**Product:** hand-operated three-axis micropositioner for a wafer probe station

**Who needs it and why**
- Test engineers who set a probe needle on a small pad under a microscope and leave it there while they measure.
- Several units stand around one wafer, so each must be compact and quick to move.

**What it must do**
- Sit anywhere on the station's flat, bare steel platen. Hold and release with one finger, without shifting the unit.
- When held, resist a straight upward pull of 100 N.
- When released, stand unaided on a level platen with the arm fitted, at every setting.
- Move the probe at least 18 mm in both level directions (a 15 mm die plus hand placing) and 10 mm in height.
- Let the user place the tip within 2 µm by hand, with less than 2 µm lost on reversal.
- Keep its setting when the hand leaves.

**Must fit**
- Existing probe arms: up to 0.5 kg, centre of mass 60 mm ahead of the mounting face. Two M3 screws, 20 mm apart, enter the face by up to 6 mm.

**Limits**
- Space swept over all travel, controls included: 175 mm front to back, 120 mm wide, 120 mm high.
- Mass: 3.0 kg at most, to be moved with one hand.
- Clean room, 15 to 35 °C. No cable, air or vacuum line. Nothing may drip or flake near the wafer.

**Business**
- 400 units a year.
- Factory cost: €900 at most. Tooling: €10,000 at most.

# The design

## What the needle and the hand ask for

The arm weighs 5 N and acts 60 mm ahead of its face. That is a small load on the guides but a large one on the balance of a loose unit. I add three cases of rough handling: 200 N on a moving table, 100 N on a knob, and 100 N on the hold lever against its stop. The stop pins, screw tips, hold lever and the screws of the Y bracket and Z slide are sized for them; the other parts' strength in these cases isn't shown here and must be worked out before release.

A hand can turn a knob by about one degree. To place a tip within 2 µm, a degree must move it by less than that, so the pitch must be below 0.72 mm.

## Stacking three axes under 120 mm

Two level slides lie on a magnetic base, and a top plate carries an upright Z slide on its front end.

| Choice | Taken | Alternative | Why it loses |
|---|---|---|---|
| Hold | magnets switched by a lever | magnets always on | sliding against 136 N at friction 0.15 takes 20 N, too jerky to place a needle |
| Z slide | hung in front | standing on the Y slide | 62 + 60 = 122 mm before its drive |
| Y drive | beside the stack | on the table's end, as for X | sweeps 127 mm; the limit is 120 |
| Guides | crossed rollers | dovetails | at the same 120 N preload their two flanks drag 2 × 0.15 × 120 = 36 N; the return springs give as little as 7 N |
| Slide size | 60 mm square | 80 mm square | 2.72 × (80/60)² = 4.8 kg |
| X, Y thread | M5 × 0.5 | M5 × 0.8 | 2.2 µm a degree |

The X screw stays on the centre line behind the stack, since the length limit leaves room for it. The Y screw pushes 38.5 mm off centre, so 23 N puts a couple of 0.9 N m on its ways. I accept that for the width.

## Keeping a loose unit on its feet

With X fully forward, the arm's weight acts 68 mm ahead of the sole's front edge: 4.9 N × 68 mm = 0.33 N m. The unit's own 26.7 N acts about 45 mm behind that edge, which gives 1.20 N m. It therefore rights itself with 0.87 N m.

A sole as short as the 60 mm slides would lose 30 mm of lever. Then 0.42 N m would face 0.48, and the unit would tip. At 70 mm it would stand with 0.25 N m in hand, but 2.8 N pressing down at the arm's centre of mass would tip it, and the habit of switching the magnet on first won't save a hand from the needle. So the sole is 90 mm long, with a toe in front, which raises the 2.8 N to 13 N. Solid steel plates help too: aluminium would take away about a kilogram of the weight that keeps it upright. Steel plates also expand with their steel rails between 15 and 35 °C.

## A grip that turns on by a sixth of a turn

Three 12 × 5 mm magnets hang in a rotor over the sole. At "on" they stand over three 11 mm steel poles, parted from the sole by brass rings, and the flux closes through the platen. After 60° they face solid sole, and it closes inside the base.

At an assumed 1.1 T, three poles of 94 mm² pull B²A/2µ₀ = 136 N. A thrust ball bearing carries the rotor against the magnets' own pull on the sole, so that a finger can turn it. I estimate 0.7 N at the lever to leave "off", while the loose base slips at 1.2 N. A ball plunger marks "on", and a window in the spacer stops the lever at both ends.

## Fine motion without lost motion

Each slide has two ways, 38 mm apart, with rails 5.5 × 6 mm and eleven 2 mm rollers a way. A 45 mm cage moves half as far as its table, so it stays on the rails, which are 58 or 60 mm long.

Each screw bears on a hard face with a hardened tip, crowned to 8 mm radius. Two springs a slide hold tip and face together, so one thread flank always bears. In X and Y the pair pulls 2 × 0.37 N/mm × 10 to 31 mm = 7 to 23 N, against about 1 N of drag.

Z uses M4 × 0.3: 0.8 µm a degree, so 25 µm of needle overtravel takes 30° of knob. Its nut rides on the table and its thread is left-handed, so clockwise lowers the probe. The knob stays at one height.

The X and Y lead angle is atan(0.5/(π × 4.68)) = 1.9°, far below a friction angle of 8°, so the setting holds. A shoulder on each screw seats on its nut 0.5 mm before the table meets its stop, which keeps a forced knob's thrust out of the slide.

## Hanging the Z slide

The top plate overhangs by 13 mm. X moves back 10.5 mm and the X slide's end screws stand out 1.2 mm, which leaves 1.3 mm of clearance.

Two M4 screws hold the Z slide. Arm and slide give 0.41 N m about the plate's lower edge, 8.5 mm below the screws: 24 N each. Pulling the lowered table's bottom edge forward with 200 N governs: 200 × 64.5/(2 × 4.5) = 1.4 kN each, below the 2.2 kN of preload left after settling. Two dowels set the slide upright.

## Making 400 a year without tooling

The tooling limit and the volume point to bar, plate and standard cutters. Castings would need patterns and still the same grinding. The cost aim also decides the guides: bought matched rails on open ledges, rather than raceways ground into hardened plates. The three slides share one set of way sizes, and the ledges can be ground straight through.

| Pieces | Material | Process |
|---|---|---|
| Slide bases and tables, magnet housing, top plate | steel C45, blackened | mill; grind joint faces and rail seats |
| Brackets, push block | steel C45, blackened | mill |
| Sole | mild steel S235, nickel | mill, grind both faces |
| Spacer | mild steel S235, chrome | laser cut, tap, grind |
| Magnet lever | stainless steel 304 (non-magnetic) | laser cut, drill, grind |
| Poles, magnet carrier | steel 11SMnPb30, nickel | turn; mill the carrier's seats |
| Pole rings, nuts, axis knobs | brass C360 | turn; mill flats and flutes |
| Pivot bush | phosphor bronze | turn |
| Drive screws | stainless steel 17-4PH | turn, mill a flat, lap to the nut |
| Screw tips; thrust pads; X anvil | 440C; O1; 420 | turn or mill, harden, grind |
| Stop blocks, pivot screw, lever knob | stainless steel 303 | mill or turn |
| Springs; labels | spring steel; PET | coil; cut |

Bought: rails, cages with rollers, thrust bearing, ball plunger, magnets, pins, spring posts and screws.

## Building from the sole up

1. Bond rings and poles into the sole. Build the rotor, lower it on plastic wedges so that the magnets don't slam it onto the balls, and fit the pivot screw, plunger, spacer and housing.
2. Build each slide on the bench: pins, rails, springs, cages, then preload against a dial gauge.
3. Screw on X, then Y, pushing each table aside to reach the screws.
4. Fit the Z slide to the top plate on the bench, then the plate to the Y table.
5. Add brackets, nuts, screws, knobs and labels.

## Check against the brief

- **Travel:** met; 20, 20 and 13 mm, where 18, 18 and 10 are asked.
- **Tip within 2 µm, under 2 µm lost:** to be tested. A degree gives 1.4 µm in X and Y, 0.8 µm in Z.
- **Keeps its setting:** the lead angles lock the screws; drift at the needle to be tested.
- **Arm:** screws met; M3 pairs 20 mm apart, and a 6 mm screw ends 1 mm clear of the fixed plate's ribs. Room above the sole to be checked on the existing arms before release: with X fully back, the sole reaches 12 mm ahead of the mounting face, and with Z fully down it lies 4 mm below the Z table.
- **100 N pull:** to be tested; 136 N estimated.
- **One-finger hold and release:** to be tested, with little in hand.
- **Stands when released:** to be tested; 0.87 N m estimated in hand.
- **Swept space:** met; 155 × 100 × 106.5 mm, within 175 × 120 × 120.
- **Mass:** met by calculation; 2.72 kg of the 3.0 allowed.
- **Clean room, no lines:** no lines, met. Low-outgassing grease, partly shielded by the plates on the ways but open on the drive screws; cleanliness to be tested, and smooth running at 15 and 35 °C.

- **Cost and tooling:** not costed; quotes must be set against €900 a unit and €10,000 before release. Bought guides, one set of way sizes and stock material serve them.

Weak spots, of which I accept all but the first:
- A loose unit tips if 13 N presses down at the arm's centre of mass, and sooner further out, so the magnet must go on before anyone touches arm or knobs. This stays open: the buyer must say whether that rule will do, or the toe must grow.
- Fully down, the Z table clears the spacer by only 1 mm.
- Each screw and nut are lapped together and must stay a pair.
- The Z screw's M4 × 0.3 is finer than the standard M4 pitches, so its taps and gauges are special.
- The ways have no seals, because wipers would add stick-slip.

design.py (build123d, millimetres) builds the pieces and their assembly, and ends with product, the parts list, where each made piece names the folder of its shop programs. Part 1 of 2:

FILE: design.py
"""Manual three-axis probe micropositioner: three crossed-roller slides on a switchable magnetic base."""

import math
from typing import NamedTuple

from build123d import *


class Screw(NamedTuple):
    """An ISO 4762 size with its holes."""

    d: float
    pitch: float
    head: float
    key: float
    clear: float
    bore: float


class Dome(NamedTuple):
    """A round screw head."""

    d: float
    height: float
    rim: float
    crown: float
    radius: float


class Knurl(NamedTuple):
    """A straight knurl, cut as round flutes between bright lands."""

    d: float
    flutes: int
    depth: float


class Spring(NamedTuple):
    """An extension spring, with the span of its posts and their distance from the slide's middle."""

    d: float
    wire: float
    coils: int
    free: float
    span: float
    y: float

    @property
    def fitted(self):
        """The hooks lie in the posts' necks."""
        return self.span + POST_NECK_D + self.wire


M2 = Screw(2, 0.4, 3.8, 1.5, 2.4, 4.2)
M2_5 = Screw(2.5, 0.45, 4.5, 2, 2.9, 5)
M3 = Screw(3, 0.5, 5.5, 2.5, 3.4, 6)
M4 = Screw(4, 0.7, 7, 3, 4.5, 8)
TRUSS_HEAD = Dome(d=4.5, height=1.2, rim=0.4, crown=2.2, radius=3)  # JIS B 1111 M2
BUTTON_HEAD, BUTTON_KEY = Dome(d=7.6, height=2.2, rim=0.35, crown=3.1, radius=3.8), 2.5  # ISO 7380 M4
TRUSS_L, CROSS_FLOOR, CROSS_DEPTH, CROSS_W = 2.5, 0.8, 1, 0.5
SUNK_D, SUNK_L, SUNK_KEY = 6.72, 6, 2  # ISO 10642 M3
SET_SCREW_L, SET_SCREW_KEY = 3, 1.3  # ISO 4026 M2.5
SOCKET_DEPTH = 1.2
EDGE = 0.3
CORNER = 0.5
LEAD_IN = 0.3
REAM_STOCK = 0.2
BOND = 0.06  # play of a bonded seat, on its diameter

# Slides, in their own frame: x is the way in which the screw points, z runs from base to table.
# Each runs on a bought crossed-roller guide set of size 2: four matched, through-hardened rails, and two cages with captive rollers.
# The rails lie on open ledges, ground from end to end. Six set screws at 0.01 N m preload one rail with 120 N; the slide then drags about 1 N.
# Ways and threads run in a film of low-outgassing grease. The nested plates shield them, for a wiper would add stick-slip.
STAGE = 60
HALF = STAGE / 2
MOUNT = 25  # stack joints: four M4 on a square of 50
MOUNT_SUNK = 0.8  # room between the button heads and the moving rails; the metal under them is thicker than a thread's run-out
MOUNT_THREAD = 6.2
# The threads for the Z slide begin behind a relief, so that its screws stretch over 7: of 3.1 kN at 2.5 N m, settling by 7 um leaves 2.2.
Z_MOUNT_RELIEF, Z_MOUNT_THREAD = 4.5, 10.6
GAP = 0.5
WAY_Y = 19
WAY_GAP = 1
RAIL_L, RAIL_W, RAIL_H = STAGE, 5.5, 6
Z_RAIL_L = 58  # the Z table's rails end short below, so that their end screws lie inside the table
CHANNEL_H = RAIL_H + GAP
VEE_Z = RAIL_H / 2
TABLE_SEAT_Z = RAIL_H - GAP
LEDGE_Y, CHANNEL_Y = WAY_Y - WAY_GAP / 2, WAY_Y + WAY_GAP / 2
BASE_SHOULDER_Y, TABLE_SHOULDER_Y = LEDGE_Y - RAIL_W, CHANNEL_Y + RAIL_W
TROUGH_Y = TABLE_SHOULDER_Y + GAP  # the table's rails pass over shallow troughs in the base
PRELOAD_GAP = 0.2  # behind the adjustable rail
VEE_RELIEF_W, VEE_RELIEF_DEPTH = 0.4, 1
RAIL_HOLES, RAIL_HOLE_PITCH, RAIL_HOLE_D, RAIL_BORE_D = 4, 15, 2.55, 4.4
RAIL_SCREW_Y, RAIL_SCREW_SEAT = 2.5, 4
RAIL_THREAD, RAIL_HEEL = 2.7, 0.3  # the heel's chamfer clears the ground corner of its seat
KEY_HOLE_D, KEY_HOLE_SHIFT = 2.3, 3  # with the table's rails this far to either side, a key reaches two screws of the adjustable rail through the base
END_SCREW_PITCH = 6  # a pair straddles each way; each head covers the root of its rail's vee and stops the cage
END_SCREW_Y, END_THREAD = RAIL_W - (END_SCREW_PITCH - WAY_GAP) / 2, 3.5
ROLLER_D, ROLLER_L, ROLLER_PITCH, ROLLERS = 2, 1.8, 4, 11
VEE_DEPTH = ROLLER_D / math.sqrt(2) - WAY_GAP / 2
CAGE_L, CAGE_W, CAGE_T, CAGE_SPINE, POCKET_PLAY = 45, 5.5, 0.75, 1.8, 0.1
GROOVE_W = 12.5
WELL_W, WELL_R, WELL_WALL = 22.5, 3, 2.5  # behind its mouth the groove widens for the springs
SIDE_PITCH = 8
BASE_SIDE_HOLES, BASE_SIDE_DROP, BASE_SIDE_THREAD = 5, 2.5, 5
SIDE_SLIT_L, SIDE_SLIT_W, SIDE_SLIT_DEPTH = 4.5, 0.45, 0.2
TABLE_SIDE_HOLES, TABLE_SIDE_Z = 6, 3.3
BLOCK_W, BLOCK_H, BLOCK_SEAT = 10.5, 5, 2.7
BLOCK_SLOT_W, BLOCK_SLOT_DEPTH = 10.8, 0.5
BLOCK_THREAD = 4
Z_BLOCK_SEAT = 2.3  # metal under the heads of the screws that hold the Z block from outside
ANVIL_T, ANVIL_H = 2, 9
ANVIL_RELIEF_D, ANVIL_RELIEF_AT = 1.5, (EDGE, BLOCK_H + EDGE)
Z_UNCOVERED = 11  # on the bench and without its block, the Z table runs this far down, clear of the stack screws
OVERRUN = 0.5  # the stop lies this far beyond the screw's reach, so that it never takes the screw's thrust
PIN_D, PIN_LEAD, PIN_SEAT_D = 2.5, 0.4, 2.48  # ISO 8734; the stop pins bear a push of 200 N on a table
POST_D, POST_L, POST_CHAMFER = 2, 8, 0.15  # DIN 1469
POST_NECK_D, POST_NECK_W, POST_NECK_AT = 1, 0.8, 1.8
SPRING = Spring(d=5, wire=0.6, coils=41, free=33.5, span=52.5, y=8.25)
Z_SPRING = Spring(d=4.5, wire=0.55, coils=36, free=28, span=43, y=4)  # they lie between the arm's screws; the pair pulls 10 to 21 N
LAND_W, LAND_H = 11.5, 1  # thickens the Z table for its bracket screws
REBATE_W, REBATE_DEPTH = 17, 1.3  # lets the Z bracket's leg pass over the ribs
ARM_RELIEF = 3  # the Z base's ribs are lower by this, so that an arm's screw may enter 7 from the face
DOWEL_D, DOWEL_L, DOWEL_GRIP = 3, 8, 4.5  # ISO 8734; two dowels set Y square to X, and two set Z upright
DOWEL_LEAD, DOWEL_LEAD_ANGLE, DOWEL_CROWN = 0.5, 15, 0.08  # the struck end's radius is a share of the diameter
DOWEL_HOLE, DOWEL_SLOT_W, DOWEL_SLOT = 3.02, 3.06, 0.6  # a base slips onto them with one reamed hole and one slot
DOWEL_SEAT_D, DOWEL_SEAT_DEPTH, DOWEL_DRILL_DEPTH = 2.98, 5.5, 6.5  # reamed under size for the press fit
Y_DOWEL_X, Y_DOWEL_Y, Z_DOWEL_X, Z_DOWEL_Y = 12, 22, -26.5, 15.5
ARM_PITCH_Y, ARM_PITCH_X, ARM_ROWS = 20, 15, 3  # probe arm face, for two M3 x 6 screws


class Slide(NamedTuple):
    height: float
    flange: float
    travel: float
    ahead: float  # the part of the travel that lies in the way the screw points
    preload_side: int
    block_l: float
    block_screws: tuple  # from the table's end
    base_post_x: float
    pull: int  # the way in which the springs pull the table
    land: float
    spring: Spring
    pin_l: float  # half of a stop pin is pressed in
    table_rail_l: float

    @property
    def driven(self):
        """How far the screw drives the table against the springs before its collar seats."""
        return self.ahead if self.pull < 0 else self.travel - self.ahead

    @property
    def stops(self):
        """Where the table's pin, and where its block, meets the base's pin."""
        return sorted((self.pull * (self.travel - self.driven), -self.pull * (self.driven + OVERRUN)))

    @property
    def table_z(self):
        return self.flange + GAP

    @property
    def table_h(self):
        return self.height - self.table_z

    @property
    def spring_z(self):
        return self.flange + (CHANNEL_H - self.land) / 2

    @property
    def table_post_x(self):
        return self.base_post_x - self.pull * self.spring.span

    @property
    def base_pin_x(self):
        return -HALF + self.block_l + self.stops[1] + PIN_D / 2

    @property
    def table_pin_x(self):
        return self.base_pin_x + PIN_D - self.stops[0]

    @property
    def block_seat_z(self):
        return RAIL_H - self.land if self.land else RAIL_H + BLOCK_SLOT_DEPTH

    @property
    def table_shoulders(self):
        return [side * (TABLE_SHOULDER_Y + PRELOAD_GAP * (side == self.preload_side)) for side in SIDES]

    @property
    def table_rail_x(self):
        """The table's rails lie flush with its drive end."""
        return self.table_rail_l / 2 - HALF

    @property
    def table_rail_holes(self):
        return [(x + self.table_rail_x, y) for x, y in TABLE_RAIL_HOLES]

    @property
    def table_rail_thread(self):
        """The thin table is tapped through."""
        return self.table_h - TABLE_SEAT_Z if self.land else RAIL_THREAD

    @property
    def key_holes(self):
        return [(x - math.copysign(KEY_HOLE_SHIFT, x), y) for x, y in TABLE_RAIL_HOLES if y * self.preload_side > 0]

    @property
    def mount_seat(self):
        return self.flange - BUTTON_HEAD.height - MOUNT_SUNK

    @property
    def base_side_z(self):
        return self.flange - BASE_SIDE_DROP

    @property
    def base_posts(self):
        return [(self.base_post_x, side * self.spring.y) for side in SIDES]

    @property
    def table_posts(self):
        return [(self.table_post_x, side * self.spring.y) for side in SIDES]

    @property
    def block_holes(self):
        return [(x - HALF, 0) for x in self.block_screws]


# Fully down, the Z table passes 1 over the spacer and 4 over the sole's toe, wherever X and Y stand. Fully back, the Z base stays 1.3 off the X slide's end screws.
X_SLIDE = Slide(
    height=21, flange=6, travel=20, ahead=9.5, preload_side=-1, block_l=6, block_screws=(3,),
    base_post_x=-25, pull=-1, land=0, spring=SPRING, pin_l=10, table_rail_l=RAIL_L,
)
Y_SLIDE = X_SLIDE._replace(ahead=10, preload_side=1)  # the push block takes the holes of its other side
Z_SLIDE = Slide(
    height=15.5, flange=5.5, travel=13, ahead=5, preload_side=-1, block_l=11, block_screws=(3, 8),
    base_post_x=27.5, pull=1, land=LAND_H, spring=Z_SPRING, pin_l=8, table_rail_l=Z_RAIL_L,
)

# Magnetic base. On: three magnets stand over three isolated poles, and their flux closes through the platen.
# Off, a sixth of a turn away: they face the solid sole, and the flux returns through spacer, housing and carrier.
# The magnets are N35 or stronger, all with the same pole down; on a clean steel platen the base holds with about 140 N on and 2 N off.
# A thrust ball bearing takes their pull on the rotor. From off the lever needs 0.7 N at most, and the loose base slips only at 1.2 N or more.
# The magnets and the plunger's drag keep the lever off. At on, where the base holds fast, the plunger's ball drops into a dimple and holds it with 2.5 N.
SOLE_L, SOLE_H = 90, 7  # its toe reaches ahead of the spacer, so that a light push on the arm doesn't tip a loose unit
SPACER_T, SPACER_FRONT, SPACER_REAR, SPACER_R = 3, -40, 21, 1.5
HOUSING_H = 10
CAVITY_D, CAVITY_H, SPACER_BORE = 46, 7.5, 47
SOLE_SCREW_X, SOLE_SCREW_Y, SOLE_SCREW_SEAT, HOUSING_THREAD = 15, 24.5, 4.5, 5.8
TOE_SCREW_X, TOE_SCREW_Y, TOE_SCREW_SEAT, TOE_MOUTH = -36, 25, 3.7, 3
MAGNETS, MAGNET_D, MAGNET_H, MAGNET_EDGE, MAGNET_CIRCLE_R = 3, 12, 5, 0.2, 14
POLE_D, POLE_RING_D = 11, 14
AIR_GAP, LEVER_GAP = 0.35, 0.25  # of the magnets and of the lever, over the sole
ROTOR_D, CARRIER_H = 45, 6.5
ROTOR_SCREW_R, MAGNET_SEAT_D, LEVER_PLAY = 16, 12.2, 0.5
LEVER_T, LEVER_NECK_W, LEVER_R, LEVER_SWING = 2.5, 5, 55, 60
LEVER_W, LEVER_WIDE_TO, LEVER_NECK_FROM, LEVER_BLEND_R = 16, 32, 48, 1.5  # the arm widens to bear 100 N on its knob
MAGNET_SEAT_DEPTH = AIR_GAP + MAGNET_H - LEVER_GAP - LEVER_T
LEVER_KNOB_D, LEVER_KNOB_H, LEVER_KNOB_EDGE, LEVER_KNOB_THREAD = 8, 8, 0.7, 4.5
LEVER_KNURL = Knurl(LEVER_KNOB_D, flutes=32, depth=0.1)
PIVOT_D, PIVOT_HEAD_D, PIVOT_HEAD_H, PIVOT_THREAD_L = 5, 10, 2.5, 6
PIVOT_NECK_D, PIVOT_NECK_L, PIVOT_SLOT, PIVOT_PLAY = 3, 1.4, 1.2, 0.04
PIVOT_BUSH_D, PIVOT_BUSH_L, PIVOT_BUSH_FLANGE_D, PIVOT_BUSH_FLANGE_H = 7, 2, 10, 1
PIVOT_RECESS_D, PIVOT_BUSH_Z, PIVOT_END_PLAY = 11, 3.5, 0.2
PIVOT_L = LEVER_GAP + LEVER_T + PIVOT_BUSH_Z + PIVOT_BUSH_FLANGE_H + PIVOT_END_PLAY
BEARING_D, BEARING_H, BEARING_FREE = 10, 4, 0.2  # F5-10M; bearing, bush and the plunger's track are greased like the ways
BEARING_WASHER_T, BEARING_EDGE, BEARING_BALL, BEARING_BALLS, BEARING_GROOVE_R = 1.35, 0.15, 1.6, 8, 0.85
BEARING_CAGE_T, BEARING_CIRCLE_R = 0.6, (PIVOT_D + BEARING_D) / 4
BEARING_SEAT_D, BEARING_SEAT_DEPTH = BEARING_D + LEVER_PLAY, BEARING_H - LEVER_GAP - LEVER_T
BALL_PLUNGER_D, BALL_PLUNGER_L, BALL_PLUNGER_NOSE, BALL_PLUNGER_S = M4.d, 9, 2.5, 0.8  # thread, length, ball and stroke
BALL_PLUNGER_SLOT, BALL_PLUNGER_HEX, BALL_PLUNGER_DEEP = 0.6, 0, 0.7
PLUNGER_R, PLUNGER_ANGLE, DIMPLE_D = 18.5, 145, 1.8  # its nose lies flush with the lever's underside, and its ball runs on the sole between two poles
PLUNGER_BALL_OUT = LEVER_GAP + (BALL_PLUNGER_NOSE + DIMPLE_D) / 2 - BALL_PLUNGER_NOSE / math.sqrt(2)  # seated in the 90 degree dimple

# Levels of the stack
HOUSING_Z = SOLE_H + SPACER_T
X_LEVEL = HOUSING_Z + HOUSING_H
Y_LEVEL = X_LEVEL + X_SLIDE.height
TOP_LEVEL = Y_LEVEL + Y_SLIDE.height
TOP_L, TOP_H, TOP_EDGE, TOP_SCREW_SEAT = 73, 14, 0.5, 9
TOP_FRONT = HALF - TOP_L
TOP_Z = TOP_LEVEL + TOP_H
ARM_FACE_X = TOP_FRONT - Z_SLIDE.height
LABEL_L, LABEL_W, LABEL_R, LABEL_T = 31, 41, 3, 0.2

# Drives: self-locking screws whose hard, crowned tips bear on hard faces. A degree of the knob gives 1.4 um in X and Y, 0.8 um in Z.
# Two springs an axis hold the table on the tip, so that one flank of the thread always bears. The crown presses with 1050 MPa at most, and 2000 under a push of 200 N.
# Wound fully in, a screw's collar seats on its bushing: the 1 kN of a knob forced with 0.6 N m stays between those two.
SCREW_D, SCREW_PITCH, SCREW_L, SCREW_NECK_D = 5, 0.5, 32, 4.3  # M5 x 0.5; length from the tip's crown to the knob
Z_SCREW_D, Z_SCREW_PITCH, Z_SCREW_L, Z_SCREW_NECK_D = 4, 0.3, 22.5, 3.5  # M4 x 0.3, left-hand
SCREW_NECK_L = 1.2
THREAD_PLAY = 0.005  # the most on the pitch diameter: each screw is lapped to its bushing, and they stay a pair
COLLAR_D, COLLAR_H = 7, 0.5
SPIGOT_D, SPIGOT_L, Z_SPIGOT_L, SPIGOT_FLAT, SPIGOT_PLAY = 5.5, 7, 6, 0.4, 0.03
TIP_D, TIP_L, TIP_PROUD, TIP_CROWN_R, NOSE_D, NOSE_L = 2.5, 2.5, 0.7, 8, 3.6, 1.2
PAD_D, PAD_H = 3, 2.5
KNOB_D, KNOB_H, KNOB_RIM_R, HUB_D, HUB_H = 27, 8, 1.3, 11, 4
Z_KNOB_D = 25.5
Z_HUB_H, Z_HUB_BORE = 1, 7.5  # the hub is hollow: it takes the screw's collar and, with the table fully up, the top of the bushing
KNOB_REAM_PAST, KNOB_DRILL_PAST = 0.3, 0.9  # beyond the spigot's end
KNOB_THREAD_R = 6
FLUTE_D = 1.5
KNURL = Knurl(KNOB_D, flutes=56, depth=0.2)
Z_KNURL = KNURL._replace(d=Z_KNOB_D, flutes=54)
KNOB_GROOVE_W, KNOB_GROOVE_DEPTH = 0.4, 0.15
KNOB_RECESS_D, KNOB_LABEL_D = 21, 20
BUSHING_HEAD_D, BUSHING_HEX, BUSHING_HEAD_H, BUSHING_EDGE = 12, 11, 2, 0.6
Y_BUSHING_TURN = 15  # where its flats stand when it is tight
BUSHING_D, BUSHING_PITCH, BUSHING_L = 8, 0.75, 6  # M8 x 0.75
BUSHING_NECK_D, BUSHING_NECK_L = 7, 1.2
Z_BUSHING_D, Z_BUSHING_PROUD = 6, 1
Z_BUSHING_FLANGE_D, Z_BUSHING_FLANGE_H = 8, 1
BRACKET_SCREW_Y, BRACKET_HOLE, BRACKET_THREAD = 4, 2.7, 5.8  # M2.5 in close holes hold the brackets
X_SCREW_Z = 34.5
X_BRACKET_W, X_BRACKET_L, X_BRACKET_T, X_BRACKET_R = 18, 20, 6, 6
X_STOP_L = ANVIL_T + SCREW_L - COLLAR_H - X_BRACKET_L - BUSHING_HEAD_H - X_SLIDE.driven  # the X screw's plain shank ends the forward travel
X_STOP_D = 6  # thicker than the thread, so that it seats on the bushing's face and doesn't wedge in it
X_FOOT_Z, X_FOOT_H, X_HEEL_R = 20.5, 6.5, 1.5
X_FOOT_SCREW_Z, X_FOOT_SEAT = X_FOOT_Z + X_FOOT_H / 2, 15
Y_SCREW_X, Y_SCREW_Z, Y_TIP = 38.5, 57, -5
Y_BRACKET_Y, Y_BRACKET_T, Y_BRACKET_R, Y_SHOULDER_R = -24.5, 7, 2.5, 5
Y_BRACKET_GAP, Y_BRACKET_W, Y_BRACKET_TOP = 0.5, 14.5, 63.5
Y_FOOT_T, Y_FOOT_Z, Y_FOOT_H, Y_FOOT_END, Y_FOOT_SCREW_YS = 6.5, 41.2, 6, 3.5, (-2 * SIDE_PITCH, -SIDE_PITCH)
Y_TAIL_T, Y_TAIL_END, Y_TAIL_SCREW_Y = 4, 19.5, 2 * SIDE_PITCH  # the three screws span the row of holes, and hold 160 N on the knob
Y_RUN_OUT_H = 1.3
PUSH_L, PUSH_T, PUSH_Z, PUSH_H, PUSH_R = 12, 5.5, 54.5, 11, 1.5
PUSH_FOOT_T, PUSH_FOOT_Z, PUSH_FOOT_END, PUSH_SCREW_YS = 4.5, 48, 15.5, (4, 12)
PUSH_RELIEF = 0.8  # the block seats on the Y table alone, wherever the top plate lies in the play of its screws
Z_SCREW_X, Z_PAD_X = -46.5, -46.2
Z_BRACKET_W, Z_BRACKET_L, Z_BRACKET_H, Z_BRACKET_R = 16, 17, 13, 5
Z_LEG_T, Z_LEG_SEAT, Z_ARM_T = 5.2, 11, 5
Z_LEG_SCREW_X = ARM_FACE_X + (Z_SLIDE.table_h - Z_SLIDE.block_seat_z) / 2
Z_BRACKET_FRONT = Z_LEG_SCREW_X - Z_LEG_T / 2
Z_SPARE_Y = 5  # a spare thread in the top of the Z base
ROOT_R, LUG_ROOT_R = 1, 2  # inside corners of the brackets

UP, DOWN = (0, 0, 1), (0, 0, -1)
ON_FLOOR = (Align.CENTER, Align.CENTER, Align.MIN)
HANGING = (Align.CENTER, Align.CENTER, Align.MAX)
FROM_CORNER = (Align.MIN, Align.MIN)
SIDES = (-1, 1)
MOUNTS = [(i * MOUNT, j * MOUNT) for i in SIDES for j in SIDES]
SOLE_SCREWS = [(i * SOLE_SCREW_X, j * SOLE_SCREW_Y) for i in SIDES for j in SIDES]
TOE_SCREWS = [(TOE_SCREW_X, j * TOE_SCREW_Y) for j in SIDES]


def row(count, pitch):
    return [(k - (count - 1) / 2) * pitch for k in range(count)]


def polar(radius, angle):
    return radius * math.cos(math.radians(angle)), radius * math.sin(math.radians(angle))


def ring(radius, start):
    return [polar(radius, start + 360 * k / MAGNETS) for k in range(MAGNETS)]


def facing(normal, points):
    """Places on a face, with z out of it."""
    return [Plane(point, z_dir=normal).location for point in points]


def level(z, points, normal=UP):
    return facing(normal, [(x, y, z) for x, y in points])


def drilled(places, d, depth):
    with Locations(*places):
        Cylinder(d / 2, depth, align=HANGING, mode=Mode.SUBTRACT)


def tapped(places, size, depth):
    """Blind threads; the tap drill goes two pitches deeper."""
    drilled(places, size.d, depth)
    drilled(places, size.d - size.pitch, depth + 2 * size.pitch)


def counterbored(places, size, sunk, depth):
    drilled(places, size.clear, depth)
    drilled(places, size.bore, sunk)


def half_section(*points):
    """The (radius, height) outline of a turned piece."""
    with BuildSketch(Plane.XZ) as section:
        with BuildLine():
            Polyline(*points, close=True)
        make_face()
    return section.sketch


def plate(length, height, profiled=None, edge=EDGE):
    """A blank of the stack's width whose rear end lies at x = HALF; on the face that takes the ways, at z = profiled, only the long edges are broken."""
    with BuildPart() as blank:
        with BuildSketch() as outline:
            with Locations((HALF - length / 2, 0)):
                Rectangle(length, STAGE)
            chamfer(outline.vertices(), CORNER)
        extrude(amount=height)
        for z in (0, height):
            rim = blank.edges().filter_by_position(Axis.Z, z, z)
            chamfer(rim.filter_by(Axis.X) if z == profiled else rim, edge)
    return blank.part


def knurled(knurl, z, height):
    with BuildSketch(Plane.XY.offset(z)) as flutes:
        with PolarLocations((knurl.d + FLUTE_D) / 2 - knurl.depth, knurl.flutes):
            Circle(FLUTE_D / 2)
    extrude(flutes.sketch, amount=height, mode=Mode.SUBTRACT)


def dowelled(points, thickness):
    """The hole and the slot by which a base slips onto two dowels."""
    hole, slot = points
    with BuildSketch() as seats:
        with Locations(hole):
            Circle(DOWEL_HOLE / 2)
        with Locations(slot):
            SlotCenterToCenter(DOWEL_SLOT, DOWEL_SLOT_W, rotation=90)
    extrude(seats.sketch, amount=thickness, mode=Mode.SUBTRACT)


def roller_places(middle):
    return [middle * Pos(x, 0, 0) * Rot(45 * SIDES[k % 2], 0, 0) for k, x in enumerate(row(ROLLERS, ROLLER_PITCH))]


def rail_ends(length):
    return [place for end in SIDES for place in facing((end, 0, 0), [(end * length / 2, END_SCREW_Y, VEE_Z)])]


def hex_socket(z, key, depth=SOCKET_DEPTH):
    with BuildSketch(Plane.XY.offset(z)) as socket:
        RegularPolygon(key / 2, 6, major_radius=False)
    extrude(socket.sketch, amount=-depth, mode=Mode.SUBTRACT)


RAIL_SCREW_XS = row(RAIL_HOLES, RAIL_HOLE_PITCH)
RAIL_SCREWS = [(x, RAIL_SCREW_Y) for x in RAIL_SCREW_XS]
BASE_RAIL_HOLES = [(side * x, side * (BASE_SHOULDER_Y + RAIL_SCREW_Y)) for side in SIDES for x in RAIL_SCREW_XS]
TABLE_RAIL_HOLES = [(side * x, side * (TABLE_SHOULDER_Y - RAIL_SCREW_Y)) for side in SIDES for x in RAIL_SCREW_XS]
ARM_HOLES = [(x, y) for x in row(ARM_ROWS, ARM_PITCH_X) for y in row(2, ARM_PITCH_Y)]
X_BRACKET_HOLES = [(-HALF, side * BRACKET_SCREW_Y, X_FOOT_SCREW_Z - X_LEVEL) for side in SIDES]
Z_BRACKET_HOLES = [(-HALF, side * BRACKET_SCREW_Y, Z_SLIDE.table_h + ARM_FACE_X - Z_LEG_SCREW_X) for side in SIDES]
Z_SPARE_HOLE = (-HALF, -Z_SPARE_Y, Z_SLIDE.base_side_z)
Z_PAD_SEAT = (-HALF, 0, TOP_FRONT - Z_PAD_X)
TOP_FRONT_HOLES = [(TOP_FRONT, side * MOUNT, TOP_H - HALF + MOUNT) for side in SIDES]
Y_BASE_DOWELS = [(Y_DOWEL_X, side * Y_DOWEL_Y) for side in SIDES]
X_TABLE_DOWELS = [(y, -x) for x, y in Y_BASE_DOWELS]
Z_BASE_DOWELS = [(Z_DOWEL_X, side * Z_DOWEL_Y) for side in SIDES]
TOP_FRONT_DOWELS = [(TOP_FRONT, y, TOP_H - HALF - x) for x, y in Z_BASE_DOWELS]
MAGNET_SEATS = ring(MAGNET_CIRCLE_R, 180)
ROTOR_SCREWS = ring(ROTOR_SCREW_R, 0)
POLES = ring(MAGNET_CIRCLE_R, 180 + LEVER_SWING / 2)
PLUNGER_SEAT = polar(PLUNGER_R, PLUNGER_ANGLE)
DIMPLE = polar(PLUNGER_R, PLUNGER_ANGLE + LEVER_SWING / 2)


# Magnetic base


def make_sole():
    blank = plate(SOLE_L, SOLE_H)
    with BuildPart() as sole:
        add(blank)
        drilled(level(SOLE_H, POLES), POLE_RING_D, SOLE_H)
        drilled(level(SOLE_H, [(0, 0)]), M4.d, SOLE_H)  # pivot thread
        counterbored(level(0, SOLE_SCREWS, DOWN), M4, SOLE_SCREW_SEAT, SOLE_H)
        counterbored(level(0, TOE_SCREWS, DOWN), M2_5, TOE_SCREW_SEAT, SOLE_H)
        with Locations((*DIMPLE, SOLE_H)):
            Cone(0, DIMPLE_D / 2, DIMPLE_D / 2, align=HANGING, mode=Mode.SUBTRACT)  # detent for the lever at on
    return sole.part


def make_pole():
    with BuildPart() as pole:
        Cylinder((POLE_D - BOND) / 2, SOLE_H, align=ON_FLOOR)
        chamfer(pole.edges().filter_by(GeomType.CIRCLE), LEAD_IN)
    return pole.part


def make_pole_ring():
    with BuildPart() as pole_ring:  # parts the pole from the sole magnetically
        Cylinder((POLE_RING_D - BOND) / 2, SOLE_H, align=ON_FLOOR)
        chamfer(pole_ring.edges().filter_by(GeomType.CIRCLE), LEAD_IN)
        Hole(POLE_D / 2)
    return pole_ring.part


def make_spacer():
    with BuildPart() as spacer:
        with BuildSketch():
            with Locations(((SPACER_FRONT + SPACER_REAR) / 2, 0)):
                RectangleRounded(SPACER_REAR - SPACER_FRONT, STAGE, SPACER_R)
            Circle(SPACER_BORE / 2, mode=Mode.SUBTRACT)
            for side in SIDES:  # the lever's two stops
                Rectangle(LEVER_R, LEVER_W, rotation=side * LEVER_SWING / 2, align=(Align.MIN, Align.CENTER), mode=Mode.SUBTRACT)
        extrude(amount=SPACER_T)
        drilled(level(SPACER_T, SOLE_SCREWS), M4.clear, SPACER_T)
        with Locations(*level(SPACER_T, TOE_SCREWS)):
            CounterSinkHole(M2_5.d / 2, TOE_MOUTH / 2, counter_sink_angle=90)
    return spacer.part


def make_magnet_housing():
    blank = plate(STAGE, HOUSING_H)
    with BuildPart() as housing:
        add(blank)
        drilled(level(0, [(0, 0)], DOWN), CAVITY_D, CAVITY_H)
        tapped(level(0, SOLE_SCREWS, DOWN), M4, HOUSING_THREAD)
        tapped(level(HOUSING_H, MOUNTS), M4, MOUNT_THREAD)
    return housing.part


def make_magnet_lever():
    flank = [(0, LEVER_W / 2), (LEVER_WIDE_TO, LEVER_W / 2), (LEVER_NECK_FROM, LEVER_NECK_W / 2), (LEVER_R, LEVER_NECK_W / 2)]
    with BuildPart() as lever:
        with BuildSketch() as outline:
            Circle(ROTOR_D / 2)
            Polygon(*[(x, -y) for x, y in flank], *flank[::-1], align=None)
            with Locations((LEVER_R, 0)):
                Circle(LEVER_KNOB_D / 2)
            fillet(outline.vertices().filter_by_position(Axis.X, LEVER_WIDE_TO, LEVER_R), LEVER_BLEND_R)
            Circle(BEARING_SEAT_D / 2, mode=Mode.SUBTRACT)
            with Locations(polar(ROTOR_D / 2, PLUNGER_ANGLE)):  # notch for the plunger
                SlotCenterToCenter(ROTOR_D - 2 * PLUNGER_R, M4.clear, rotation=PLUNGER_ANGLE, mode=Mode.SUBTRACT)
            with Locations(*MAGNET_SEATS):
                Circle((MAGNET_D + LEVER_PLAY) / 2, mode=Mode.SUBTRACT)
        extrude(amount=LEVER_T)
        with Locations(*level(0, [*ROTOR_SCREWS, (LEVER_R, 0)], DOWN)):
            CounterSinkHole(M3.clear / 2, SUNK_D / 2, counter_sink_angle=90)
    return lever.part


def make_magnet_carrier():
    with BuildPart() as carrier:  # the magnets' back iron
        Cylinder(ROTOR_D / 2, CARRIER_H, align=ON_FLOOR)
        chamfer(carrier.edges().filter_by(GeomType.CIRCLE), EDGE)
        Hole(PIVOT_BUSH_D / 2)
        drilled(level(CARRIER_H, [(0, 0)]), PIVOT_RECESS_D, CARRIER_H - PIVOT_BUSH_Z)
        drilled(level(0, [(0, 0)], DOWN), BEARING_SEAT_D, BEARING_SEAT_DEPTH)  # its floor sets the air gap
        drilled(level(0, MAGNET_SEATS, DOWN), MAGNET_SEAT_D, MAGNET_SEAT_DEPTH)
        drilled(level(0, ROTOR_SCREWS, DOWN), M3.d, CARRIER_H)
        drilled(level(0, [PLUNGER_SEAT], DOWN), M4.d, CARRIER_H)
    return carrier.part


def make_pivot_bush():
    with BuildPart() as bush:  # it only centres the rotor; its flange lies clear under the pivot screw's head
        Cylinder(PIVOT_BUSH_FLANGE_D / 2, PIVOT_BUSH_FLANGE_H, align=ON_FLOOR)
        Cylinder((PIVOT_BUSH_D - BOND) / 2, PIVOT_BUSH_L, align=HANGING)
        chamfer(bush.edges().group_by(Axis.Z)[0], LEAD_IN)
        with Locations((0, 0, PIVOT_BUSH_FLANGE_H)):
            CounterSinkHole(PIVOT_D / 2, PIVOT_D / 2 + LEAD_IN, counter_sink_angle=90)
    return bush.part


def make_pivot_screw():
    with BuildPart() as pivot:
        Cylinder((PIVOT_D - PIVOT_PLAY) / 2, PIVOT_L, align=ON_FLOOR)
        Cylinder(PIVOT_NECK_D / 2, PIVOT_NECK_L, align=HANGING)
        with Locations((0, 0, -PIVOT_NECK_L)):
            Cylinder(M4.d / 2, PIVOT_THREAD_L - PIVOT_NECK_L, align=HANGING)
        with Locations((0, 0, PIVOT_L)):
            Cylinder(PIVOT_HEAD_D / 2, PIVOT_HEAD_H, align=ON_FLOOR)
        chamfer(pivot.edges().group_by(Axis.Z)[0], CORNER)
        chamfer(pivot.edges().group_by(Axis.Z)[-1], EDGE)
        with Locations((0, 0, PIVOT_L + PIVOT_HEAD_H)):
            Box(PIVOT_HEAD_D + 1, PIVOT_SLOT, PIVOT_SLOT, align=HANGING, mode=Mode.SUBTRACT)
    return pivot.part


def make_lever_knob():
    with BuildPart() as knob:
        Cylinder(LEVER_KNOB_D / 2, LEVER_KNOB_H, align=ON_FLOOR)
        chamfer(knob.edges().group_by(Axis.Z)[0], EDGE)
        chamfer(knob.edges().group_by(Axis.Z)[-1], LEVER_KNOB_EDGE)
        knurled(LEVER_KNURL, 0, LEVER_KNOB_H)
        tapped(level(0, [(0, 0)], DOWN), M3, LEVER_KNOB_THREAD)
    return knob.part


# Slides


def slide_base(s):
    """The fixed plate: two ribs back the rails and wall the springs' well."""
    blank = plate(STAGE, s.flange, profiled=s.flange)
    with BuildPart() as base:
        add(blank)
        with BuildSketch(Plane.XY.offset(s.flange)):
            Rectangle(STAGE, 2 * BASE_SHOULDER_Y)
            Rectangle(STAGE, GROOVE_W, mode=Mode.SUBTRACT)
            with Locations((HALF, 0)):
                RectangleRounded(2 * (STAGE - WELL_WALL), WELL_W, WELL_R, mode=Mode.SUBTRACT)
        extrude(amount=RAIL_H)
        with BuildSketch(Plane.XY.offset(s.flange)):
            Rectangle(STAGE, 2 * TROUGH_Y)
            Rectangle(STAGE, 2 * LEDGE_Y, mode=Mode.SUBTRACT)
        extrude(amount=-GAP, mode=Mode.SUBTRACT)
        counterbored(level(s.flange, MOUNTS), M4, s.flange - s.mount_seat, s.flange)
        for side in SIDES:
            holes = [(x, side * HALF, s.base_side_z) for x in row(BASE_SIDE_HOLES, SIDE_PITCH)]
            tapped(facing((0, side, 0), holes), M2_5, BASE_SIDE_THREAD)
            with BuildSketch(Plane((0, side * HALF, s.base_side_z), x_dir=(1, 0, 0), z_dir=(0, side, 0))):
                with GridLocations(2 * MOUNT, 0, 2, 1):
                    SlotOverall(SIDE_SLIT_L, SIDE_SLIT_W)
            extrude(amount=-SIDE_SLIT_DEPTH, taper=45, mode=Mode.SUBTRACT)
        tapped(level(s.flange, BASE_RAIL_HOLES), M2, RAIL_THREAD)
        drilled(level(s.flange, s.key_holes), KEY_HOLE_D, s.flange)
        drilled(level(s.flange, [(s.base_pin_x, 0)]), PIN_SEAT_D, s.flange)
        drilled(level(s.flange, s.base_posts), POST_D, s.flange)
    return base.part


def slide_table(s):
    """The moving plate, with the lower edge of its skirts at z = 0."""
    blank = plate(STAGE, s.table_h, profiled=0)
    with BuildPart() as table:
        add(blank)
        with BuildSketch():
            Rectangle(STAGE, 2 * CHANNEL_Y)
        extrude(amount=RAIL_H, mode=Mode.SUBTRACT)
        with Locations((0, s.preload_side * PRELOAD_GAP / 2, 0)):
            Box(STAGE, 2 * TABLE_SHOULDER_Y + PRELOAD_GAP, TABLE_SEAT_Z, align=ON_FLOOR, mode=Mode.SUBTRACT)
        for side in SIDES:
            holes = [(x, side * HALF, TABLE_SIDE_Z) for x in row(TABLE_SIDE_HOLES, SIDE_PITCH)]
            drilled(facing((0, side, 0), holes), M2_5.d, HALF - TABLE_SHOULDER_Y)
        with Locations((0, 0, RAIL_H)):
            if s.land:
                Box(STAGE, LAND_W, s.land, align=HANGING)
            else:
                Box(STAGE, BLOCK_SLOT_W, BLOCK_SLOT_DEPTH, align=ON_FLOOR, mode=Mode.SUBTRACT)
        tapped(level(TABLE_SEAT_Z, s.table_rail_holes, DOWN), M2, s.table_rail_thread)
        drilled(level(s.table_h, [(s.table_pin_x, 0)]), PIN_SEAT_D, s.table_h)
        drilled(level(s.table_h, s.table_posts), POST_D, s.table_h)
    return table.part


def make_x_base():
    blank = slide_base(X_SLIDE)
    with BuildPart() as base:
        add(blank)
        tapped(facing((-1, 0, 0), X_BRACKET_HOLES), M2_5, BRACKET_THREAD)
    return base.part


def make_y_base():
    blank = slide_base(Y_SLIDE)
    with BuildPart() as base:
        add(blank)
        dowelled(Y_BASE_DOWELS, Y_SLIDE.flange)
    return base.part


def make_z_base():
    blank = slide_base(Z_SLIDE)
    with BuildPart() as base:
        add(blank)
        with Locations((0, 0, Z_SLIDE.flange + RAIL_H)):
            Box(STAGE, REBATE_W, REBATE_DEPTH, align=HANGING, mode=Mode.SUBTRACT)
            with Locations((WELL_WALL, 0)):
                Box(STAGE, STAGE, ARM_RELIEF, align=HANGING, mode=Mode.SUBTRACT)
        drilled(facing((-1, 0, 0), [Z_PAD_SEAT]), PAD_D, PAD_H)
        tapped(facing((-1, 0, 0), [Z_SPARE_HOLE]), M2_5, BASE_SIDE_THREAD)
        dowelled(Z_BASE_DOWELS, Z_SLIDE.flange)
    return base.part


def stacking_table(s):
    blank = slide_table(s)
    with BuildPart() as table:
        add(blank)
        tapped(level(s.table_h, MOUNTS), M4, MOUNT_THREAD)
        tapped(level(s.block_seat_z, s.block_holes, DOWN), M2, BLOCK_THREAD)
    return table.part


def make_x_table():
    blank = stacking_table(X_SLIDE)
    with BuildPart() as table:
        add(blank)
        drilled(level(X_SLIDE.table_h, X_TABLE_DOWELS), DOWEL_SEAT_D, X_SLIDE.table_h)
    return table.part


def make_y_table():
    return stacking_table(Y_SLIDE)


def make_z_table():
    s = Z_SLIDE
    blank = slide_table(s)
    with BuildPart() as table:
        add(blank)
        tapped(facing((-1, 0, 0), Z_BRACKET_HOLES), M2_5, BRACKET_THREAD)
        counterbored(level(s.table_h, s.block_holes), M2, s.table_h - s.block_seat_z - Z_BLOCK_SEAT, s.table_h)
        drilled(level(s.table_h, ARM_HOLES), M3.d, s.table_h)  # probe arm face, ISO M3
    return table.part


def stop_block(s):
    """Closes the spring groove and meets the base's stop pin; x = 0 is the table's end."""
    with BuildPart() as block:
        Box(s.block_l, BLOCK_W, BLOCK_H, align=(Align.MIN, Align.CENTER, Align.MIN))
        counterbored(level(0, [(x, 0) for x in s.block_screws], DOWN), M2, BLOCK_H - BLOCK_SEAT, BLOCK_H)
    return block.part


def make_x_anvil_block():
    blank = stop_block(X_SLIDE)
    with BuildPart() as block:
        add(blank)
        Box(ANVIL_T, BLOCK_W, ANVIL_H, align=(Align.MAX, Align.CENTER, Align.MIN))  # takes the tip of the X screw
        with BuildSketch(Plane.XZ):  # the relief clears the table's edge and keeps the corner from cracking in the quench
            with Locations(ANVIL_RELIEF_AT):
                Circle(ANVIL_RELIEF_D / 2)
        extrude(amount=BLOCK_W / 2, both=True, mode=Mode.SUBTRACT)
    return block.part


def make_y_stop_block():
    return stop_block(Y_SLIDE)


def make_z_stop_block():
    """It is screwed on from the arm face; without it the table runs down past the slide's two stack screws."""
    with BuildPart() as block:
        Box(Z_SLIDE.block_l, BLOCK_W, BLOCK_H, align=(Align.MIN, Align.CENTER, Align.MIN))
        drilled(level(BLOCK_H, [(x, 0) for x in Z_SLIDE.block_screws]), M2.d, BLOCK_H)
    return block.part


def extension_spring(size):
    with BuildPart() as spring:
        Cylinder(size.d / 2, size.fitted, align=ON_FLOOR)
        Hole(size.d / 2 - size.wire)
    return spring.part


def make_return_spring():
    return extension_spring(SPRING)


def make_z_return_spring():
    return extension_spring(Z_SPRING)


def make_top_plate():
    blank = plate(TOP_L, TOP_H, edge=TOP_EDGE)
    with BuildPart() as top:
        add(blank)
        counterbored(level(TOP_H, MOUNTS), M4, TOP_H - TOP_SCREW_SEAT, TOP_H)
        screws = facing((-1, 0, 0), TOP_FRONT_HOLES)
        tapped(screws, M4, Z_MOUNT_THREAD)
        drilled(screws, M4.clear, Z_MOUNT_RELIEF)
        dowels = facing((-1, 0, 0), TOP_FRONT_DOWELS)
        drilled(dowels, DOWEL_SEAT_D, DOWEL_SEAT_DEPTH)
        drilled(dowels, DOWEL_D - REAM_STOCK, DOWEL_DRILL_DEPTH)
    return top.part


def make_top_label():
    with BuildPart() as label:
        with BuildSketch():
            RectangleRounded(LABEL_L, LABEL_W, LABEL_R)
        extrude(amount=LABEL_T)
    return label.part


# Drives


def make_x_bracket():
    """Origin: on the screw's axis, in the rear face of the stack."""
    bottom = X_FOOT_Z - X_SCREW_Z
    with BuildPart() as bracket:
        with BuildSketch(Plane.YZ) as rear:
            with Locations((0, bottom)):
                Rectangle(X_BRACKET_W, X_BRACKET_R - bottom, align=(Align.CENTER, Align.MIN))
            fillet(rear.vertices().group_by(Axis.Y)[-1], X_BRACKET_R)
        extrude(amount=X_BRACKET_L)
        chamfer(bracket.edges().group_by(Axis.X)[-1], EDGE)
        with BuildSketch(Plane.XZ) as side:
            with Locations((0, bottom)):
                Rectangle(X_BRACKET_L, X_FOOT_H, align=FROM_CORNER)
            with Locations((X_BRACKET_L - X_BRACKET_T, bottom)):
                Rectangle(X_BRACKET_T, X_BRACKET_R - bottom, align=FROM_CORNER)
            fillet(side.vertices().sort_by_distance((X_BRACKET_L, bottom))[0], X_HEEL_R)
            fillet(side.vertices().sort_by_distance((X_BRACKET_L - X_BRACKET_T, bottom + X_FOOT_H))[0], ROOT_R)
        extrude(amount=X_BRACKET_W, both=True, mode=Mode.INTERSECT)
        drilled(facing((1, 0, 0), [(X_BRACKET_L, 0, 0)]), BUSHING_D, X_BRACKET_T)
        screws = [(j * BRACKET_SCREW_Y, X_FOOT_SCREW_Z - X_SCREW_Z) for j in SIDES]
        drilled(facing((1, 0, 0), [(X_BRACKET_L, y, z) for y, z in screws]), BRACKET_HOLE, X_BRACKET_L)
        with BuildSketch(Plane.YZ.offset(X_FOOT_SEAT)):  # seats for the heads, open to the underside
            with Locations(*[(y, z - M2_5.bore / 2) for y, z in screws]):
                SlotCenterToCenter(M2_5.bore, M2_5.bore, rotation=90)
        extrude(amount=X_BRACKET_L - X_FOOT_SEAT, mode=Mode.SUBTRACT)
    return bracket.part


def make_y_bracket():
    """Origin: on the screw's axis, in the face under the bushing's head."""
    seat, bottom = HALF - Y_SCREW_X, Y_FOOT_Z - Y_SCREW_Z
    with BuildPart() as bracket:
        with BuildSketch(Plane.XZ) as head:
            with Locations((seat + Y_BRACKET_GAP, bottom)):
                Rectangle(Y_BRACKET_W, Y_BRACKET_TOP - Y_FOOT_Z, align=FROM_CORNER)
            _, *corners, shoulder = head.vertices().sort_by_distance((seat, bottom))
            fillet(corners, Y_BRACKET_R)
            fillet(head.vertices().sort_by_distance(shoulder)[0], Y_SHOULDER_R)
            with Locations((seat, bottom)):
                Rectangle(Y_FOOT_T, Y_FOOT_H + Y_RUN_OUT_H, align=FROM_CORNER)
            with Locations((seat + Y_BRACKET_GAP - LUG_ROOT_R, bottom + Y_FOOT_H + Y_RUN_OUT_H)):
                Circle(LUG_ROOT_R, mode=Mode.SUBTRACT)  # above the foot, the head stands clear of the moving table
        extrude(amount=-Y_BRACKET_T)
        chamfer(bracket.edges().group_by(Axis.Y)[0], EDGE)
        with BuildSketch(Plane.XY.offset(bottom)) as foot:
            with Locations((seat, Y_BRACKET_T)):
                Rectangle(Y_FOOT_T, Y_FOOT_END - Y_BRACKET_Y - Y_BRACKET_T, align=FROM_CORNER)
                Rectangle(Y_TAIL_T, Y_TAIL_END - Y_BRACKET_Y - Y_BRACKET_T, align=FROM_CORNER)
            fillet(foot.vertices().sort_by_distance((seat + Y_TAIL_T, Y_FOOT_END - Y_BRACKET_Y))[0], ROOT_R)
        extrude(amount=Y_FOOT_H)
        drilled(facing((0, -1, 0), [(0, 0, 0)]), BUSHING_D, Y_BRACKET_T)
        screws = [Pos(-Y_SCREW_X, -Y_BRACKET_Y, -Y_SCREW_Z) * place for place in (*Y_FOOT_SCREWS, Y_TAIL_SCREW)]
        drilled(screws, BRACKET_HOLE, Y_FOOT_T)
        with Locations(screws[0]):
            Cylinder(M2_5.bore / 2, Y_BRACKET_W, align=ON_FLOOR, mode=Mode.SUBTRACT)  # room for the first screw's head
    return bracket.part


def make_push_block():
    """Origin: the middle of the thrust pad's face."""
    seat = HALF - Y_SCREW_X
    with BuildPart() as block:
        with BuildSketch(Plane.XZ) as lug:
            with Locations((seat, PUSH_Z - Y_SCREW_Z)):
                Rectangle(PUSH_L, PUSH_H, align=FROM_CORNER)
            fillet(lug.vertices().group_by(Axis.X)[-1], PUSH_R)
            with Locations((seat, PUSH_FOOT_Z - Y_SCREW_Z)):
                Rectangle(PUSH_FOOT_T, PUSH_Z - PUSH_FOOT_Z, align=FROM_CORNER)
            fillet(lug.vertices().sort_by_distance((seat + PUSH_FOOT_T, PUSH_Z - Y_SCREW_Z))[0], LUG_ROOT_R)
            with Locations((seat + PUSH_RELIEF, TOP_LEVEL - LUG_ROOT_R - Y_SCREW_Z)):
                RectangleRounded(PUSH_L, PUSH_H, LUG_ROOT_R, align=(Align.MAX, Align.MIN), mode=Mode.SUBTRACT)  # clears the top plate
        extrude(amount=-PUSH_T)
        chamfer(block.edges().group_by(Axis.Y)[0], EDGE)
        with Locations((seat, PUSH_T, PUSH_FOOT_Z - Y_SCREW_Z)):
            Box(PUSH_FOOT_T, PUSH_FOOT_END - Y_TIP - PUSH_T, PUSH_Z - PUSH_FOOT_Z, align=Align.MIN)
        drilled(facing((0, -1, 0), [(0, 0, 0)]), PAD_D, PAD_H)
        drilled([Pos(-Y_SCREW_X, -Y_TIP, -Y_SCREW_Z) * place for place in PUSH_SCREWS], BRACKET_HOLE, PUSH_FOOT_T)
    return block.part


def make_z_bracket():
    """Origin: on the screw's axis, level with the top of the Z table."""
    front = Z_BRACKET_FRONT - Z_SCREW_X
    with BuildPart() as bracket:
        with BuildSketch(Plane.XZ) as side:
            with Locations((front, 0)):
                Rectangle(Z_LEG_T, Z_BRACKET_H, align=FROM_CORNER)
            with Locations((front, Z_BRACKET_H - Z_ARM_T)):
                Rectangle(Z_BRACKET_L, Z_ARM_T, align=FROM_CORNER)
            fillet(side.vertices().sort_by_distance((front + Z_LEG_T, Z_BRACKET_H - Z_ARM_T))[0], ROOT_R)
        extrude(amount=Z_BRACKET_W / 2, both=True)
        fillet(bracket.edges().filter_by(Axis.Z).group_by(Axis.X)[-1], Z_BRACKET_R)
        chamfer(bracket.edges().filter_by(Axis.Z).group_by(Axis.X)[0], CORNER)
        chamfer(bracket.edges().group_by(Axis.Z)[-1], EDGE)
        drilled(level(Z_BRACKET_H, [(0, 0)]), Z_BUSHING_D, Z_ARM_T)
        screws = [(Z_LEG_SCREW_X - Z_SCREW_X, j * BRACKET_SCREW_Y) for j in SIDES]
        drilled(level(Z_BRACKET_H, screws), BRACKET_HOLE, Z_BRACKET_H)
        with BuildSketch(Plane.XY.offset(Z_LEG_SEAT)):  # seats for the heads, open to the front
            with Locations(*[(x - M2_5.bore / 2, y) for x, y in screws]):
                SlotCenterToCenter(M2_5.bore, M2_5.bore)
        extrude(amount=Z_BRACKET_H - Z_LEG_SEAT, mode=Mode.SUBTRACT)
    return bracket.part

def make_drive_bushing():
    with BuildPart() as bushing:
        Cylinder(BUSHING_HEAD_D / 2, BUSHING_HEAD_H, align=ON_FLOOR)
        chamfer(bushing.edges().group_by(Axis.Z)[-1], BUSHING_EDGE)
        with BuildSketch():
            RegularPolygon(BUSHING_HEX / 2, 6, major_radius=False)
        extrude(amount=BUSHING_HEAD_H, mode=Mode.INTERSECT)
        Cylinder(BUSHING_NECK_D / 2, BUSHING_NECK_L, align=HANGING)
        with Locations((0, 0, -BUSHING_NECK_L)):
            Cylinder(BUSHING_D / 2, BUSHING_L - BUSHING_NECK_L, align=HANGING)
        chamfer(bushing.edges().group_by(Axis.Z)[0], CORNER)
        Hole(SCREW_D / 2)
    return bushing.part


def make_z_bushing():
    with BuildPart() as bushing:
        Cylinder(Z_BUSHING_FLANGE_D / 2, Z_BUSHING_FLANGE_H, align=HANGING)  # carries the bracket
        Cylinder((Z_BUSHING_D - BOND) / 2, Z_ARM_T + Z_BUSHING_PROUD, align=ON_FLOOR)
        chamfer(bushing.edges().group_by(Axis.Z)[-1], LEAD_IN)
        Hole(Z_SCREW_D / 2)
    return bushing.part


def fine_screw(d, length, neck, spigot=SPIGOT_L, plain=0):
    """Origin: the crown of its tip; plain: the length of shank that seats on the bushing in the collar's stead."""
    r, stop, top = (SPIGOT_D - SPIGOT_PLAY) / 2, length - COLLAR_H - plain, length + spigot
    nose = [(0, TIP_PROUD), (NOSE_D / 2, TIP_PROUD), (d / 2, TIP_PROUD + NOSE_L)]
    relief = [(d / 2, stop - SCREW_NECK_L), (neck / 2, stop - SCREW_NECK_L), (neck / 2, stop)]
    shank = [(X_STOP_D / 2, stop), (X_STOP_D / 2, stop + plain)] if plain else []
    collar = [(COLLAR_D / 2, stop + plain), (COLLAR_D / 2, length)]
    section = half_section(*nose, *relief, *shank, *collar, (r, length), (r, top - LEAD_IN), (r - LEAD_IN, top), (0, top))
    with BuildPart() as screw:
        revolve(section, Axis.Z)
        drilled(level(TIP_PROUD, [(0, 0)], DOWN), TIP_D, TIP_L - TIP_PROUD)  # its flat floor takes the tip's thrust
        with Locations((SPIGOT_D / 2 - SPIGOT_FLAT, 0, length + CORNER)):
            Box(SPIGOT_D, SPIGOT_D, spigot, align=(Align.MIN, Align.CENTER, Align.MIN), mode=Mode.SUBTRACT)  # flat for the set screw
    return screw.part


def make_drive_screw():
    return fine_screw(SCREW_D, SCREW_L, SCREW_NECK_D)


def make_x_drive_screw():
    return fine_screw(SCREW_D, SCREW_L, SCREW_NECK_D, plain=X_STOP_L)


def make_z_screw():
    return fine_screw(Z_SCREW_D, Z_SCREW_L, Z_SCREW_NECK_D, Z_SPIGOT_L)


def knurled_knob(knurl, hub, spigot_end):
    with BuildPart() as knob:
        with Locations((0, 0, hub)):
            Cylinder(knurl.d / 2, KNOB_H, align=ON_FLOOR)
        fillet(knob.edges().filter_by(GeomType.CIRCLE), KNOB_RIM_R)
        knurled(knurl, hub, KNOB_H)
        Cylinder(HUB_D / 2, hub, align=ON_FLOOR)
        chamfer(knob.edges().group_by(Axis.Z)[0], EDGE)
        drilled(level(0, [(0, 0)], DOWN), SPIGOT_D, spigot_end + KNOB_REAM_PAST)
        drilled(level(0, [(0, 0)], DOWN), SPIGOT_D - REAM_STOCK, spigot_end + KNOB_DRILL_PAST)
    return knob.part


def make_drive_knob():
    blank = knurled_knob(KNURL, HUB_H, SPIGOT_L)
    with BuildPart() as knob:
        add(blank)
        drilled(facing((1, 0, 0), [(HUB_D / 2, 0, HUB_H / 2)]), M2_5.d, HUB_D / 2)  # set screw
    return knob.part


def make_z_knob():
    blank = knurled_knob(Z_KNURL, Z_HUB_H, Z_HUB_H + Z_SPIGOT_L)
    middle = Z_HUB_H + KNOB_H / 2
    with BuildPart() as knob:
        add(blank)
        with BuildSketch(Plane.XY.offset(middle)):
            Circle(Z_KNOB_D)
            Circle(Z_KNOB_D / 2 - KNOB_GROOVE_DEPTH, mode=Mode.SUBTRACT)
        extrude(amount=KNOB_GROOVE_W / 2, both=True, mode=Mode.SUBTRACT)
        drilled(level(Z_HUB_H + KNOB_H, [(0, 0)]), KNOB_RECESS_D, LABEL_T)
        drilled(level(0, [(0, 0)], DOWN), Z_HUB_BORE, Z_HUB_H)
        rim = facing((1, 0, 0), [(Z_KNOB_D / 2, 0, middle)])
        drilled(rim, M2_5.d, Z_KNOB_D / 2)  # set screw
        drilled(rim, M2_5.clear, Z_KNOB_D / 2 - KNOB_THREAD_R)
    return knob.part


def make_knob_label():
    with BuildPart() as label:
        Cylinder(KNOB_LABEL_D / 2, LABEL_T, align=ON_FLOOR)
    return label.part


def make_thrust_pad():
    with BuildPart() as pad:
        Cylinder((PAD_D - BOND) / 2, PAD_H, align=HANGING)
        chamfer(pad.edges().filter_by(GeomType.CIRCLE), LEAD_IN)
    return pad.part


def make_screw_tip():
    """Origin: its crown."""
    with BuildPart() as tip:
        Cylinder((TIP_D - BOND) / 2, TIP_L, align=ON_FLOOR)
        chamfer(tip.edges().filter_by(GeomType.CIRCLE), LEAD_IN)
        Sphere(TIP_CROWN_R, align=ON_FLOOR, mode=Mode.INTERSECT)
    return tip.part


# Standard parts


def make_cap_screw(size, length):
    with BuildPart() as screw:
        Cylinder(size.head / 2, size.d, align=ON_FLOOR)
        Cylinder(size.d / 2, length, align=HANGING)
        ends = screw.edges().group_by(Axis.Z)
        chamfer(ends[0] + ends[-1], size.d / 10)
        hex_socket(size.d, size.key, size.d / 2)
    return screw.part


def domed_screw(size, length, head):
    crown, rim = (head.crown / 2, head.height), (head.d / 2, head.rim)
    with BuildPart() as screw:
        with BuildSketch(Plane.XZ):
            with BuildLine():
                Polyline(crown, (0, head.height), (0, 0), (head.d / 2, 0), rim)
                RadiusArc(crown, rim, head.radius)
            make_face()
        revolve(axis=Axis.Z)
        Cylinder(size.d / 2, length, align=HANGING)
        chamfer(screw.edges().group_by(Axis.Z)[0], size.d / 10)
    return screw.part


def make_button_screw(length):
    blank = domed_screw(M4, length, BUTTON_HEAD)
    with BuildPart() as screw:
        add(blank)
        hex_socket(BUTTON_HEAD.height, BUTTON_KEY)
    return screw.part
